Subject: Bipolar plate for our PEM electrolyzer stack

We build PEM water electrolyzers that make hydrogen from surplus wind power. We need a metal bipolar plate that seals against its neighbours. It passes current from cell to cell, feeds water to one cell, collects hydrogen from the next, and keeps the two apart. We need about 20,000 a year, for 150 stacks.

A cell runs at 3,600 A and 1.8 V, and must stay under 2 A/cm². It gets 4 L/min of deionised water at 3 bar and 65 °C. No spot may run more than 10 K above the inlet, and our pump can spare 1.5 bar per cell. Hydrogen leaves at 16 bar, the pressure our dryer is set for.

The plates stand on a long edge. Our frames fix the outline at 794 × 417 mm, with three corners R50. Measured from the centre, the manifolds are four of 85 × 99 mm at ±333.5 and ±138, and four of 85 × 57 mm at ±333.5 and ±39. You decide which carries what. Six insulated guide bars need seats 42 mm long and 1 mm deep, at the middle of each short edge and at ±278.5 mm along each long edge. The fourth corner takes our cell-voltage clip: a tab 14 mm wide with a 2 mm hole, a 3.5 mm slot and a 2.5 × 2 mm notch.

Sintered titanium layers 2 mm thick lie against both faces, inside plastic membrane frames. We mould the frames and will shape their faces to suit you. With about 130 plates in a stack, each may be at most 5.5 mm thick over everything and weigh at most 1.4 kg.

We aim at 350 euros a plate, complete. The maker's operators load, unload and inspect, but do no hand finishing, and our own fitters want nothing loose to lay in the stack.

**Design reasoning**

## What the cell asks of one plate

At 2 A/cm², 3,600 A needs 1,800 cm² of working area. The ports leave 582 mm between their inner edges, and seals and crossings must fit there too. I take a field of 490 × 377 mm, or 1,847 cm².

Heat is (1.8 − 1.48 V) × 3,600 A = 1,150 W. In 4 L/min that warms the water by 4.2 K on average, so the 10 K limit is a matter of sharing the water out evenly.

The hard load is gas pressure: 16 bar of hydrogen against 3 bar of water puts 13 bar across the plate. At the outer seal it is the full 16 bar.

## One sheet, pressed

A milled plate, 2.1 mm thick over the same ribs, starts as 794 × 417 × 2.1 mm of titanium, or 3.1 kg. A 0.9 mm sheet starts at 1.3 kg. The price aim settles it: I press.

Two sheets back to back would free the two flow patterns from each other. Within 1.4 kg each could be only about 0.5 mm thick. A flat 10 mm span of that, clamped at its edges, reaches 1.3 × 10² / (2 × 0.5²) = 260 MPa under 13 bar. Grade 2 titanium yields at 275 MPa cold and at less when warm, so no margin is left. One 0.9 mm sheet reaches 80 MPa on the same span.

Steel would corrode in the anode's hot, oxidising water and foul the membrane. Grade 1 titanium presses more easily but is weaker, so I choose grade 2. Its oxide resists current, so the field gets about 0.5 µm of platinum. On both faces that is 4 g; coating the whole sheet would take 6 g. I mask the seal lands to save the difference.

## Ribs that serve both faces

In one sheet, a groove on the front is a crest on the rear. I use 30 upright front grooves with 29 ribs between them, at 15 mm pitch. Crests are 5 mm wide and leave 10 mm spans, which the stiff 2 mm layers must bridge. At 16 bar that bends them at 1.6 × 10² / (2 × 2²) = 20 MPa, and more over the wider flat galleries, so I need your layers' strength to check it.

The form is 1.2 mm deep, split unevenly: crests stand 0.3 mm above the front face and 0.9 mm above the rear. The water's headers along the long edges are 11.3 mm wide, so they get about 10 mm² each. An even split would leave them 7 mm².

The walls are two arcs with 39° of draft and 1.15 mm inside radius, more than the sheet's thickness. The main ribs stretch the metal by 4.9%.

## Getting water to every channel

Oxygen rises, so water enters through the lower-left pair of ports, seen from the front, and leaves through the upper-right pair. Hydrogen takes the other diagonal.

The upright channels end in steps along two diagonals. Beside them, triangles of level ribs lead water in from the port side. These ribs have a pitch of 5 mm and stretch the sheet by 14.7%. At 4 mm pitch and the same depth it would be 22%, and I want to stay under 15%.

The 29 water channels have about 9 mm² each, 261 mm² together, against a 10 mm² header. Left alone, the channels nearest the inlet and outlet would take most of the water. So four dams shut the top and bottom headers in turn, and the water runs up six long channels, down five and up six. The dams are rubber, part of the rear seal. They need no extra piece, and the passes can be changed without touching the press dies. Each dam stops 0.8 mm short of the rib ends, so that oxygen gathering along the top can pass.

## Crossing the seal lines without a hole

The sheet has no hole inside the field, so no leak path there depends on a seal. Each fluid must then get between port and field on its own face.

On the rear, the water ports lie open to the field. The front's seal still runs behind that passage and needs backing. A titanium cover, 191 × 23 × 0.6 mm, stands there on two rows of 17 feet that straddle the seal line. The passage is 1 mm high and about 90 mm² open, so 4 L/min runs at 0.7 m/s. Passage and cover together are 1.6 mm high, and the frame lies on the cover.

On the front, hydrogen passes under the seal through a corrugated strip at each of its four ports. A strip is 0.4 mm thick and has twelve tunnels 0.25 mm high. The four give 24 mm², for about 1.4 m/s at 16 bar. Before that, the gas passes a corner grid of low pads and a row of dimples. A thin rib continues the row, and small pips line the long edges.

## Seals that arrive on the plate

Loose gaskets would give the fitters 260 floppy rings per stack, so I mould EPDM onto both faces. The ports leave webs 21 mm wide, and the seal lines run down their middle.

Each seal has a base 2.4 mm wide and a rounded lip 1.6 mm wide, 2 mm high in all. The frames clamp the flat lands as hard stops and take the seals in recesses 1.6 mm deep, which gives 20% squeeze. Over the gas strips it is 25 to 30%. A seal 2.5 mm high would make the plate 5.9 mm thick, over the limit. The recess wall carries the gas load: 1.6 MPa × 1.6 mm = 2.6 N/mm.

The frames must also stand 0.3 mm clear between the field and the hydrogen ports.

## Making it

At 20,000 a year, dies pay for themselves. The plate is blanked from coil, preformed, struck to size, trimmed and pierced. Rib ends slope at 25° so that the metal can follow. Machine brushing rounds the cut edges to 0.2 mm.

The covers are blanked and pressed, and the strips blanked and corrugated. A strip is as wide as the seal base, so the mould's walls close its tunnels against rubber. At their outer ends the covers stop 3.5 mm short of the rear seal's line, which leaves the mould flat metal to shut on.

No finished parts are bought, just materials such as coil, platinum and rubber compound.

## Order of assembly

1. Press, trim, pierce and brush the plate.
2. Laser weld two covers to the rear and four strips to the front, with spots that stop short of the plate's far face.
3. Electropolish, coat with platinum and passivate.
4. Mould the front seal, with blades under the covers to back the sheet.
5. Mould the rear seal with its dams.
6. Test each plate with helium.

## Check against the brief

- **Current density:** missed by about 3%. The frame backs the corners on the water side, leaving about 1,750 cm², or 2.06 A/cm². A larger field would crowd the seals and crossings, so I need your answer before release: can the cells run just under 1,750 × 2 = 3,500 A?
- **Current from cell to cell:** to be tested. Contact resistance must be measured on coated plates at the stack's clamping pressure.
- **Hot spots, 10 K:** to be tested. I estimate 8 K.
- **Water pressure, 1.5 bar:** to be tested. I estimate 0.6 bar without gas and turns, so 1 bar or more is likely. The headers are the tight place: all the water through 10 mm² would run at about 6.5 m/s.
- **Hydrogen at 16 bar:** not met as drawn, and the main weak spot. At the outermost groove ends, beside the flat galleries, I estimate 260 to 280 MPa against a yield of 275 MPa, which drops somewhat at 65 °C. That ignores the stiffness of the ribs, but I claim no margin. A split here would let hydrogen into the oxygen, so before release the galleries must get pressed supports on the water side, proved at 75 °C, the hottest you allow, with 16 bar on the hydrogen side and none on the other, as when the pump stops. They will cost some water pressure, and the pump has at most about 1.5 − 1 = 0.5 bar in hand, so their number, size and places have still to be worked out against both loads, and against fatigue from the starts and stops of wind power. The model still lacks these supports.
- **Keeping water and hydrogen apart:** to be tested on every plate. With the seal's height 0.15 mm out either way, squeeze runs from 14 to 26%, and up to 0.55 / 1.5 = 37% over the gas strips. Whether the rubber there keeps its spring at 75 °C must be settled before the seal's height is fixed.
- **Outline, ports, guide seats, clip tab:** met, drawn to the sizes and centres you give. You give no places for the tab's hole, notch and tip or the slot's inner end; I put them 17, 8.8, 6 and 13 mm in from the short edge, so please check all four against your clip.
- **Thickness:** met, 0.9 + 2 × 2 = 4.9 mm, or 5.2 mm with both seals 0.15 mm high, against 5.5 mm.
- **Mass:** met, about 1.23 kg. The flat sheet is 2,780 cm² × 0.09 cm × 4.51 g/cm³ = 1.13 kg; covers, strips, seals and platinum add about 0.06 kg, and the ribs the last 0.04 kg if the sheet keeps its full thickness there.
- **Nothing loose:** met; every piece is welded or moulded on.
- **No hand finishing:** to be tested. Edges are brushed by machine, but the seal moulds must leave no flash to trim.
- **20,000 a year:** the processes suit it; moulding times are to be tested.
- **350 euros:** not costed; dies, titanium, platinum, welding and moulding must be priced before release. Pressing, masking and moulded-on dams serve it.

Three more points stay open until you confirm that your stack and handling allow them. The stack should press the layers no harder than about 1.2 MPa. The plate must be carried at both ends, or its port webs bend. The tab is only sheet-thick, so the clip must not be pushed across its face.

design.py (build123d, millimetres) builds the pieces and their assembly, and ends with product, the parts list, where each made piece names the folder of its shop programs. Its other words: bodies: what moves as one, the first standing still; joins: how the copies of a body hold; order: each copy with the way it comes from, and how far; stands: false if it is held, hung or bolted down; mounted: what a wall, door or bench holds; part_of: the larger machine; yearly: how many are made in a year; spec: the ratings, loads, sizes and flows of such a product; tools: tool points with their payload.

FILE: design.py
"""Bipolar plate of a PEM water electrolyzer: hydrogen on the front, water and oxygen on the rear.

Pieces lie in XY with the cathode face toward +Z; the assembly stands on a long edge.
"""
from itertools import pairwise
from math import asin, atan2, cos, degrees, radians, sin

from build123d import *


# Sheet
LENGTH, WIDTH, SHEET, CORNER_R = 794, 417, 0.9, 50
RECESS_L, RECESS_DEPTH, RECESS_X = 42, 1, 278.5  # seats for the stack's guide bars
TRIM_R = SHEET / 2  # corners of the trimming die
EDGE_R = 0.2  # cut edges of the plate and the covers are brushed round

# Tab for the cell-voltage clip, measured from the square corner
TAB_W, TAB_SETBACK = 14, 6
TAB_SLOT_L, TAB_SLOT_W = 13, 3.5
NOTCH_W, NOTCH_DEPTH, NOTCH_IN = 2.5, 2, 8.8
TAB_HOLE_D, TAB_HOLE_IN = 2, 17
TAB_HOLE_AT = (LENGTH / 2 - TAB_HOLE_IN, WIDTH / 2 - TAB_W / 2)

# Ports: water enters at lower left and leaves with the oxygen at upper right; hydrogen leaves on the other diagonal
FLUIDS = ("water", "hydrogen")
WEB, PORT_L, SMALL_W, LARGE_W = 21, 85, 57, 99
PORT_R, PORT_CORNER_R = 30, 2
PORT_OUT = LENGTH / 2 - WEB
PORT_IN = PORT_OUT - PORT_L
SMALL_Y = (WEB + SMALL_W) / 2
LARGE_Y = WIDTH / 2 - WEB - LARGE_W / 2

# Flow field. Its crests carry the stack's sintered titanium layers, 2 thick, which reach to the seals along the long edges
FIELD_X, FIELD_Y = 245, 188.5  # half sizes of the ribbed area
FRONT_H, REAR_H = 0.3, 0.9  # crests above each face: the water has the deeper galleries
RIB_WALL_W = 2.5  # two arcs from a rib's crest to a groove's floor, 39 degrees of draft
RAMP, BORDER_RAMP = 25, 40  # slopes of rib ends and pads, and of the coined border; the die's blends lie within 0.03 of the drawn corners
GROOVE_COUNT, RIB_PITCH = 30, 15
SHORTEST_RIB, RIB_STEP = 74, 62
GROOVE_Y = 185.5  # the grooves end short of the ribs, and leave the water a header along each long edge
DIAGONAL_X, DIAGONAL_SLOPE = 198, 1 / 4  # long side of a distribution triangle
GUIDE_COUNT, GUIDE_PITCH, GUIDE_Y = 72, 5, 5  # its level ribs, and their middle
TERRACE_H, TERRACE_RIM = 0.1, 0.5  # each triangle stands on a low step with straight edges
SPOT_ROWS, SPOT_COUNT, SPOT_PITCH, SPOT_W = ((-204.5, 62.5), (-195, 87.5)), 4, 20, 9.5  # flats in their grooves, and a flat's foot
GRID_COUNT, GRID_PITCH, LANE_W = 15, 6, 0.8  # low pads of a corner triangle, and the lanes between them
CORNER_W = GRID_COUNT * GRID_PITCH
MITRE_Y = FIELD_Y - CORNER_W  # where the mitre meets the field's end
EDGE_X, EDGE_RIB_W, EDGE_RIB_TOP = 246.4, 2.2, 94  # thin rib along each end of the field
DOT_COUNT, DOT_PITCH, DOT_D, DOT_Y = 30, 3.1, 2.4, 141.5  # dimples in line with it, beside the corner triangle
PIP_XS, PIP_Y, PIP_L, PIP_W, PIP_R = (48.8, 78.8, 138.8, 233.5, 243.5), 191.2, 7, 4.5, 1.5
BLOCK_H = 60  # depth of the steel under a pressed face

# Seals
SEAL_W, SEAL_CORNER_R, SEAL_BLEND_R, SEAL_FIELD_R = 2.4, 9, 8, 3
# The stack's membrane frames clamp the flat lands and take each seal in a recess 1.6 deep. On the front they stand 0.3 clear
# from the field to the hydrogen ports. On the rear they lie on the covers, back the field's four corners, and leave the
# water a lane along the outer ends of the level ribs
SEAL_H, SEAL_BASE_H = 2, 1  # squeezed 20% in that recess, and under 30% over a gas bridge
LIP_W, LIP_R, LIP_CORNER_R = 1.6, 0.6, 0.7  # one width, also across the base's wide junctions
SEAL_OFFSET, LOOP_REACH = WEB / 2, 23.5
SHORT_LOOP_X = PORT_IN - SEAL_OFFSET
LONG_LOOP_X = SHORT_LOOP_X - LOOP_REACH
SEAL_X, SEAL_Y, LEG_Y = LENGTH / 2 - SEAL_OFFSET, WIDTH / 2 - SEAL_OFFSET, WEB + SMALL_W
SEAL_GAP = 3.5  # from a seal line to the ends of the covers, so that the seal mould can shut
# Dams of the anode seal shut the top and bottom headers in turn, so that the water runs along every channel
DAMS, DAM_H, DAM_GAP = ((-127.5, 1), (-37.5, -1)), 1.2, 0.8  # (x, edge), repeated after a half turn; oxygen vents through the gap

# Water covers: on the rear, where the water crosses behind the line of the cathode seal
COVER_L, COVER_W, COVER_T, COVER_R = SEAL_Y - 2 * SEAL_GAP, 23, 0.6, 2
COVER_SHIFT, COVER_Y = 1.5, SEAL_Y / 2  # its middle lies on the field's side of the seal line
PASSAGE_H, BAND_W = 1, 5.4  # room under a cover, flat band along the seal line
FOOT_COUNT, FOOT_PITCH, FOOT_L, FOOT_R = 17, 11, 8, 1.5  # a row at each side of the band
FOOT_WS = ((-1, 8), (1, 6))  # wider on the field's side, where the hydrogen presses on the plate

# Gas bridges: a corrugated strip under the cathode seal at each hydrogen port; the gas leaves through its tunnels
BRIDGE_T, TUNNEL_COUNT, TUNNEL_PITCH, TUNNEL_H, TUNNEL_WALL_W = 0.4, 12, 4, 0.25, 1
BRIDGE_L = TUNNEL_COUNT * TUNNEL_PITCH


def row(middle, count, pitch):
    return [middle + (i - (count - 1) / 2) * pitch for i in range(count)]


def port_outlines(fluid, grow=0, inner_x=PORT_IN, corner_r=PORT_CORNER_R):
    """Corners (x, y, radius) of a fluid's four ports, or of the seal loops round them."""
    outer_x, big_r = PORT_OUT + grow, PORT_R + grow
    hand = 1 if fluid == "water" else -1
    outlines = []
    for middle, width, low_r in ((SMALL_Y, SMALL_W, corner_r), (LARGE_Y, LARGE_W, big_r)):
        low, high = middle - width / 2 - grow, middle + width / 2 + grow
        corners = [(inner_x, low, corner_r), (outer_x, low, low_r), (outer_x, high, big_r), (inner_x, high, corner_r)]
        outlines += [[(side * hand * x, side * y, r) for x, y, r in corners[::hand]] for side in (1, -1)]
    return outlines


def rounded(corners):
    """A face from corners (x, y, radius)."""
    with BuildSketch() as face:
        Polygon([(x, y) for x, y, _ in corners], align=None)
        for x, y, r in corners:
            if r:
                fillet(face.vertices().sort_by_distance((x, y, 0))[0], r)
    return face.sketch


def wave(count, pitch, height, wall_w, skin, length):
    """A block with grooves along Y. Its top is the face of a corrugated sheet, skin above the sheet's middle, whose crests lie on z = 0."""
    turn, flat = 2 * degrees(atan2(height, wall_w)), pitch / 4 - wall_w / 2
    radius = wall_w / 2 / sin(radians(turn))
    with BuildSketch() as groove:
        with BuildLine():
            brow = JernArc((flat - pitch / 2, skin), (1, 0), abs(radius + skin), -turn)
            foot = JernArc(brow @ 1, brow % 1, abs(radius - skin), turn)
            sides = [(0, skin - height), (0, -BLOCK_H), (-pitch / 2, -BLOCK_H), (-pitch / 2, skin)]
            Polyline([foot @ 1, *sides, brow @ 0] if flat else sides)
        make_face()
        mirror(about=Plane.YZ)
    with BuildPart() as block:
        with BuildSketch(Plane.XZ.offset(-length / 2)):
            with GridLocations(pitch, 0, count, 1):
                add(groove.sketch)
        extrude(amount=length)
    return block.part


def emboss(plan, height, skin, base=0, slope=RAMP):
    """What a plan raises from a face of the sheet, or sinks into it; on the hollow side it starts deeper, so that the slopes keep their thickness."""
    if height < 0:
        return [form.mirror(Plane.XY) for form in emboss(plan, -height, -skin, -base, slope)]
    deeper = (abs(skin) - skin) * (1 / cos(radians(slope)) - 1)
    return [Solid.extrude_taper(Pos(Z=base + skin - deeper) * foot, (0, 0, height + deeper), 90 - slope).fix() for foot in plan.faces()]


def channel_plans():
    """The areas of the upright ribs and of the grooves, which lie in turn and step up the diagonals in pairs."""
    xs = row(0, 2 * GROOVE_COUNT - 1, RIB_PITCH / 2)
    ends = [min(SHORTEST_RIB + i // 2 * RIB_STEP - FIELD_Y, FIELD_Y if i % 2 else GROOVE_Y) for i in range(len(xs))]
    strips = [Pos(x, (high - low) / 2) * Rectangle(RIB_PITCH, high + low) for x, low, high in zip(xs, ends[::-1], ends)]
    return Sketch() + strips[1::2], Sketch() + strips[::2]


def triangle_plans():
    """The left distribution triangle and the corner triangle over its mitre."""
    top = (MITRE_Y + FIELD_X - DIAGONAL_X) / (1 - DIAGONAL_SLOPE)
    with BuildSketch() as spreader:
        Polygon((-FIELD_X, MITRE_Y), (-FIELD_X, (DIAGONAL_X - FIELD_X) / DIAGONAL_SLOPE), (DIAGONAL_SLOPE * top - DIAGONAL_X, top), align=None)
        Rectangle(LENGTH, 2 * FIELD_Y, mode=Mode.INTERSECT)
    with BuildSketch() as corner:
        Polygon((-FIELD_X, FIELD_Y), (-FIELD_X, MITRE_Y + LANE_W), (CORNER_W - LANE_W - FIELD_X, FIELD_Y), align=None)
    return spreader.sketch, corner.sketch


def texture_plans(spreader, corner):
    """What lies within the triangles' rims: the area of the level ribs, the flats in them, and the pads of the grid."""
    with BuildSketch() as guides:
        offset(spreader, -TERRACE_RIM)
        with Locations((0, GUIDE_Y)):
            Rectangle(LENGTH, GUIDE_COUNT * GUIDE_PITCH, mode=Mode.INTERSECT)
    with BuildSketch() as spots:
        with Locations([(x, y) for x, middle in SPOT_ROWS for y in row(middle, SPOT_COUNT, SPOT_PITCH)]):
            Rectangle(SPOT_W, SPOT_W)
    with BuildSketch() as pads:
        with Locations((CORNER_W / 2 - FIELD_X, FIELD_Y - CORNER_W / 2)):
            with GridLocations(GRID_PITCH, GRID_PITCH, GRID_COUNT, GRID_COUNT):
                Rectangle(GRID_PITCH - LANE_W, GRID_PITCH - LANE_W)
        offset(corner, -TERRACE_RIM, mode=Mode.INTERSECT)
    return guides.sketch, spots.sketch, pads.sketch


def border_plan():
    """The low embosses along the field's left end and top: edge rib, row of dimples and pips."""
    with BuildSketch() as plan:
        with Locations((-EDGE_X, (EDGE_RIB_TOP - FIELD_Y) / 2)):
            SlotOverall(EDGE_RIB_TOP + FIELD_Y, EDGE_RIB_W, rotation=90)
        with Locations([(-EDGE_X, y) for y in row(DOT_Y, DOT_COUNT, DOT_PITCH)]):
            Circle(DOT_D / 2)
        with Locations([(side * x, PIP_Y) for x in PIP_XS for side in (-1, 1)]):
            RectangleRounded(PIP_L, PIP_W, PIP_R)
    return plan.sketch


def twice(forms):
    """The field repeats after a half turn."""
    return [*forms, *(Rot(Z=180) * form for form in forms)]


def plate_face(outline, skin):
    """A block whose top is the plate's front (skin > 0) or rear; the saw-tooth galleries stay flat."""
    depth = FRONT_H + REAR_H
    (ribs, grooves), (spreader, corner) = channel_plans(), triangle_plans()
    guides, spots, pads = texture_plans(spreader, corner)
    upright = Pos(Z=FRONT_H) * wave(GROOVE_COUNT + 2, RIB_PITCH, depth, RIB_WALL_W, skin, WIDTH)
    level = Pos(0, GUIDE_Y, FRONT_H) * Rot(Z=90) * wave(GUIDE_COUNT + 2, GUIDE_PITCH, depth, GUIDE_PITCH / 2, skin, LENGTH)
    flats = emboss(spots, depth, skin, TERRACE_H - depth)
    steps = emboss(spreader + corner, TERRACE_H, skin)
    upright_ribs, upright_grooves = emboss(ribs, depth, skin)[0] & upright, emboss(grooves, -depth, skin)[0] - upright
    level_ribs = emboss(guides, depth, skin, TERRACE_H)[0] & level
    level_grooves = emboss(guides, -depth, skin, TERRACE_H)[0] - flats - level
    grid = emboss(pads, FRONT_H - TERRACE_H, skin, TERRACE_H)
    border = emboss(border_plan(), FRONT_H, skin, slope=BORDER_RAMP)
    with BuildPart() as block:
        extrude(Pos(Z=skin) * outline, BLOCK_H, dir=(0, 0, -1))
        add(twice(steps))
        add([upright_grooves, *twice([level_grooves])], mode=Mode.SUBTRACT, clean=False)
        add([upright_ribs, *twice([level_ribs, *grid, *border])], clean=False)
    return block.part


def cover_face(outline, skin):
    """A block whose top is a face of the water cover, with its two rows of feet."""
    with BuildSketch() as plan:
        for side, width in FOOT_WS:
            with Locations([(COVER_SHIFT + side * (BAND_W + width) / 2, y) for y in row(0, FOOT_COUNT, FOOT_PITCH)]):
                Rectangle(width, FOOT_L)
    feet = emboss(plan.sketch, PASSAGE_H, skin)
    with BuildPart() as block:
        extrude(Pos(Z=skin) * outline, BLOCK_H, dir=(0, 0, -1))
        add(feet)
        fillet([edge for top in block.faces().group_by(Axis.Z)[-1] for edge in top.edges()], FOOT_R + skin)
        land = block.faces().filter_by(Plane.XY).sort_by(Axis.Z)[1]
        fillet(land.inner_wires().edges(), FOOT_R - skin)
    return block.part


def bridge_face(outline, skin):
    """A block whose top is a face of the gas bridge."""
    tunnels = Rot(Z=90) * wave(2 * TUNNEL_COUNT, TUNNEL_PITCH, -TUNNEL_H, TUNNEL_WALL_W, skin, WIDTH)
    return tunnels & extrude(outline, BLOCK_H, both=True)


def pressed(outline, face, thickness):
    """A sheet about z = 0: what lies under its front, less what lies under its rear."""
    size = outline.bounding_box().size
    return face(outline, thickness / 2) - face(Rectangle(size.X + 2 * thickness, size.Y + 2 * thickness), -thickness / 2)


def plate_outline():
    right, top = LENGTH / 2, WIDTH / 2
    with BuildSketch() as outline:
        add(rounded([(-right, -top, CORNER_R), (right, -top, CORNER_R), (right, top, 0), (-right, top, CORNER_R)]))
        blends = [tuple(v) for v in outline.edges().filter_by(GeomType.CIRCLE).vertices()]
        # Locating recesses
        with GridLocations(2 * RECESS_X, WIDTH, 2, 2):
            Rectangle(RECESS_L, 2 * RECESS_DEPTH, mode=Mode.SUBTRACT)
        with GridLocations(LENGTH, 0, 2, 1):
            Rectangle(2 * RECESS_DEPTH, RECESS_L, mode=Mode.SUBTRACT)
        # Voltage tab with its guide slot and latch notch
        with Locations((right, top)):
            Rectangle(2 * TAB_SETBACK, 2 * TAB_W, mode=Mode.SUBTRACT)
        with Locations((right, top - TAB_W - TAB_SLOT_W / 2)):
            Rectangle(2 * TAB_SLOT_L, TAB_SLOT_W, mode=Mode.SUBTRACT)
        with Locations((right - NOTCH_IN, top)):
            Rectangle(NOTCH_W, 2 * NOTCH_DEPTH, mode=Mode.SUBTRACT)
        fillet([v for v in outline.vertices() if tuple(v) not in blends], TRIM_R)
        with Locations(TAB_HOLE_AT):
            Circle(TAB_HOLE_D / 2, mode=Mode.SUBTRACT)
        # Ports
        add([rounded(port) for fluid in FLUIDS for port in port_outlines(fluid)], mode=Mode.SUBTRACT)
    return outline.sketch


def make_plate():
    # A flat rim with the ports, round the pressed field
    outline, area = plate_outline(), Rectangle(2 * LONG_LOOP_X, 2 * SEAL_Y)
    with BuildPart() as rim:
        extrude(outline, SHEET / 2, both=True)
        fillet(rim.faces().filter_by(Plane.XY).edges(), EDGE_R)
        extrude(area, SHEET, both=True, mode=Mode.SUBTRACT)
    return rim.part + pressed(area, plate_face, SHEET)


def make_cover():
    # Backs the cathode seal from the frame and lets the water through between its feet
    with BuildSketch() as outline:
        RectangleRounded(COVER_W, COVER_L, COVER_R)
    sheet = pressed(outline.sketch, cover_face, COVER_T)
    with BuildPart() as cover:
        add(sheet)
        fillet([edge for land in cover.faces().sort_by(SortBy.AREA)[-2:] for edge in land.outer_wire().edges()], EDGE_R)
    return cover.part


def make_bridge():
    # As wide as the seal that is moulded over it, so that the mould's walls shut its tunnels
    with BuildSketch() as outline:
        Rectangle(SEAL_W, BRIDGE_L)
    return pressed(outline.sketch, bridge_face, BRIDGE_T)


def scalloped(grow):
    """The area inside the outer seal line, which runs round each port in a lobe, grown by a distance."""
    lobe, blend = PORT_R + SEAL_OFFSET, SEAL_BLEND_R + SEAL_W / 2
    turn = degrees(asin(lobe / (lobe + blend)))
    with BuildSketch() as area:
        with BuildLine():
            last = Line((SEAL_X + grow, 0), (SEAL_X + grow, LEG_Y - lobe))
            for radius, angle in ((lobe + grow, turn), (blend - grow, -2 * turn), (lobe + grow, turn)):
                last = JernArc(last @ 1, last % 1, radius, angle)
            last = Line(last @ 1, (SEAL_X + grow, SEAL_Y - lobe))
            last = JernArc(last @ 1, last % 1, lobe + grow, 90)
            Polyline(last @ 1, (0, SEAL_Y + grow), (0, 0), (SEAL_X + grow, 0))
        make_face()
        mirror(about=Plane.XZ)
        mirror(about=Plane.YZ)
    return area.sketch


def network(lines, width):
    """A band of one width round the outside and along the lines, which repeat after a half turn."""
    with BuildSketch() as windows:
        add(scalloped(-width / 2))
        blends = windows.vertices()
        for (x0, y0), (x1, y1) in (leg for line in lines for leg in pairwise(line)):
            with Locations([(side * (x0 + x1) / 2, side * (y0 + y1) / 2) for side in (1, -1)]):
                Rectangle(abs(x1 - x0) + width, abs(y1 - y0) + width, mode=Mode.SUBTRACT)
        fillet([v for v in windows.vertices() if all(Vector(v) != Vector(blend) for blend in blends)], LIP_CORNER_R)
    with BuildSketch() as plan:
        add(scalloped(width / 2))
        add(windows.sketch, mode=Mode.SUBTRACT)
    return plan.sketch


def anode_plan(width):
    # Loops behind the front ones shut in the hydrogen ports; the water ports lie open to the field
    loop = [(SEAL_X, 0), (SHORT_LOOP_X, 0), (SHORT_LOOP_X, -SEAL_Y)]
    return network([loop, *([(SEAL_X, y), (PORT_IN + SEAL_GAP, y)] for y in (LEG_Y, -LEG_Y))], width)


def dam_plan(grow=0):
    """Tongues from the anode seal's long sides to the ends of the rear ribs."""
    tip = GROOVE_Y + DAM_GAP
    with BuildSketch() as plan:
        with Locations([(side * x, side * edge * (SEAL_Y + tip) / 2) for x, edge in DAMS for side in (1, -1)]):
            RectangleRounded(SEAL_W + 2 * grow, SEAL_Y - tip + 2 * grow, LIP_R + grow)
    return plan.sketch


def cathode_plan(width):
    # Every port has a closed loop: long for water, short for hydrogen
    half = width / 2
    field_end = [(half - SHORT_LOOP_X, SEAL_Y - half, SEAL_FIELD_R), (half - SHORT_LOOP_X, half, SEAL_FIELD_R),
                 (half - LONG_LOOP_X, half, half), (half - LONG_LOOP_X, half - SEAL_Y, SEAL_FIELD_R)]
    windows = [field_end + [(-x, -y, r) for x, y, r in field_end]]
    for fluid, x in zip(FLUIDS, (LONG_LOOP_X, SHORT_LOOP_X)):
        windows += port_outlines(fluid, SEAL_OFFSET - half, x + half, SEAL_CORNER_R)
    with BuildSketch() as plan:
        add(scalloped(half))
        add([rounded(window) for window in windows], mode=Mode.SUBTRACT)
    return plan.sketch


def seal(base, lip, way):
    """A base on z = 0 and a rounded lip, rising to the front (1) or the rear (-1)."""
    with BuildPart() as bead:
        extrude(lip, SEAL_H, dir=(0, 0, way))
        fillet(bead.faces().sort_by(Axis((0, 0, 0), (0, 0, way)))[-1].edges(), LIP_R)
        extrude(base, SEAL_BASE_H, dir=(0, 0, way))
    return bead.part


def make_anode_seal():
    bead, dams = seal(anode_plan(SEAL_W), anode_plan(LIP_W), -1), dam_plan()
    with BuildPart() as anode:
        add(bead)
        extrude(dams, DAM_H, dir=(0, 0, -1))
    return anode.part


def cathode_bead():
    lips = [[(SEAL_X, 0), (LONG_LOOP_X, 0), (LONG_LOOP_X, SEAL_Y)], [(SEAL_X, LEG_Y), (LONG_LOOP_X, LEG_Y)],
            [(SHORT_LOOP_X, 0), (SHORT_LOOP_X, -SEAL_Y)], [(SEAL_X, -LEG_Y), (SHORT_LOOP_X, -LEG_Y)]]
    return seal(cathode_plan(SEAL_W), network(lips, LIP_W), 1)


def make_cathode_seal():
    bead, room = cathode_bead(), bridge_face(Rectangle(2 * SEAL_W, BRIDGE_L), BRIDGE_T / 2)
    with BuildPart() as cathode:
        add(bead)
        add([CATHODE_FACE.inverse() * place * room for place in GAS_BRIDGES], mode=Mode.SUBTRACT)
    return cathode.part


# Places on the plate
COVER_Z = -(SHEET + COVER_T) / 2 - PASSAGE_H
WATER_COVERS = [Rot(Z=turn) * Pos(LONG_LOOP_X - COVER_SHIFT, COVER_Y, COVER_Z) for turn in (180, 0)]
GAS_BRIDGES = [Rot(Z=turn) * Pos(SHORT_LOOP_X, -y, (SHEET + BRIDGE_T) / 2) for turn in (180, 0) for y in (LARGE_Y, SMALL_Y)]
CATHODE_FACE, ANODE_FACE = Location((0, 0, SHEET / 2)), Location((0, 0, -SHEET / 2))
UPRIGHT = Location((0, 0, WIDTH / 2), (90, 0, 0))

if __name__ == "__main__":
    cover, bridge = make_cover(), make_bridge()
    assembly = Compound(children=[
        UPRIGHT * make_plate(),  # Plate-1
        *[UPRIGHT * place * cover for place in WATER_COVERS],  # Water cover
        *[UPRIGHT * place * bridge for place in GAS_BRIDGES],  # Gas bridge
        UPRIGHT * CATHODE_FACE * make_cathode_seal(),  # Cathode seal-1
        UPRIGHT * ANODE_FACE * make_anode_seal(),  # Anode seal-1
    ])

TITANIUM = "titanium grade 2"
COATED = "#77736b titanium"  # a thin coat of platinum
RUBBER = "rubber EPDM"
FRONT, REAR = [0, -1, 0], [0, 1, 0]
COVERS, BRIDGES = ["Water cover-1", "Water cover-2"], [f"Gas bridge-{n}" for n in (1, 2, 3, 4)]
IN_GAP = (SHEET + FRONT_H) / 2  # from the middle of the sheet into the passages on either face
product = {
    "name": "PEM electrolyzer bipolar plate",
    "yearly": 20000,
    "part_of": "PEM water electrolyzer stack",
    "stands": False,
    "mounted": ["Plate-1"],  # clamped between the stack's frames and porous layers, not bolted
    "pieces": {
        "Plate": {"folder": "plate", "material": TITANIUM, "finish": COATED},
        "Water cover": {"folder": "cover", "material": TITANIUM, "finish": "titanium"},
        "Gas bridge": {"folder": "bridge", "material": TITANIUM, "finish": "titanium"},
        "Anode seal": {"folder": "anode_seal", "material": RUBBER, "finish": "black rubber"},
        "Cathode seal": {"folder": "cathode_seal", "material": RUBBER, "finish": "black rubber"},
    },
    "bodies": {"plate": ["Plate-1"]},
    "joins": [
        # Laser spots under argon that stop short of the plate's far face: three in a cover's port-side feet, one in each
        # trough of a bridge; a jig that bears on the plate's recesses holds them by their edges
        *[[copy, "Plate-1", "weld"] for copy in COVERS + BRIDGES],
        ["Anode seal-1", "Plate-1", "overmould"],
        ["Cathode seal-1", "Plate-1", "overmould"],
    ],
    "order": [
        {"put": ["Plate-1"]},
        {"put": COVERS, "from": REAR, "travel": 30},
        {"put": BRIDGES, "from": FRONT, "travel": 30},
        # The seals are moulded in place from these sides, not put on ready made
        {"put": ["Cathode seal-1"], "from": FRONT, "travel": 30},
        {"put": ["Anode seal-1"], "from": REAR, "travel": 30},
    ],
    "spec": {
        "size": [LENGTH, SHEET + 2 * SEAL_H, WIDTH], "grams": 1230,
        "volts": 1.8, "amps": 3600, "hz": 0, "ka": 7, "watts_lost": 1150, "cooling": "process water",  # of one whole cell
        # No public standard governs these faces; they follow the stack maker's drawing
        "mates": [["Plate-1", "stack manifolds"], ["Plate-1", "stack guide bars"], ["Plate-1", "voltage monitor clip"],
                  ["Anode seal-1", "membrane frame"], ["Cathode seal-1", "membrane frame"]],
        "swap": {"pull": FRONT, "grip": "Plate-1", "release": "stack tie rods", "live": False, "tools": True},
        "flows": [
            {"of": "water", "bar": 3, "in": [-PORT_IN, IN_GAP, WIDTH / 2 - LARGE_Y], "out": [PORT_IN, IN_GAP, WIDTH / 2 + LARGE_Y]},
            {"of": "hydrogen", "bar": 16, "in": [RIB_PITCH / 2, -IN_GAP, WIDTH / 2], "out": [-PORT_IN, -IN_GAP, WIDTH / 2 + LARGE_Y]},
        ],
    },
}
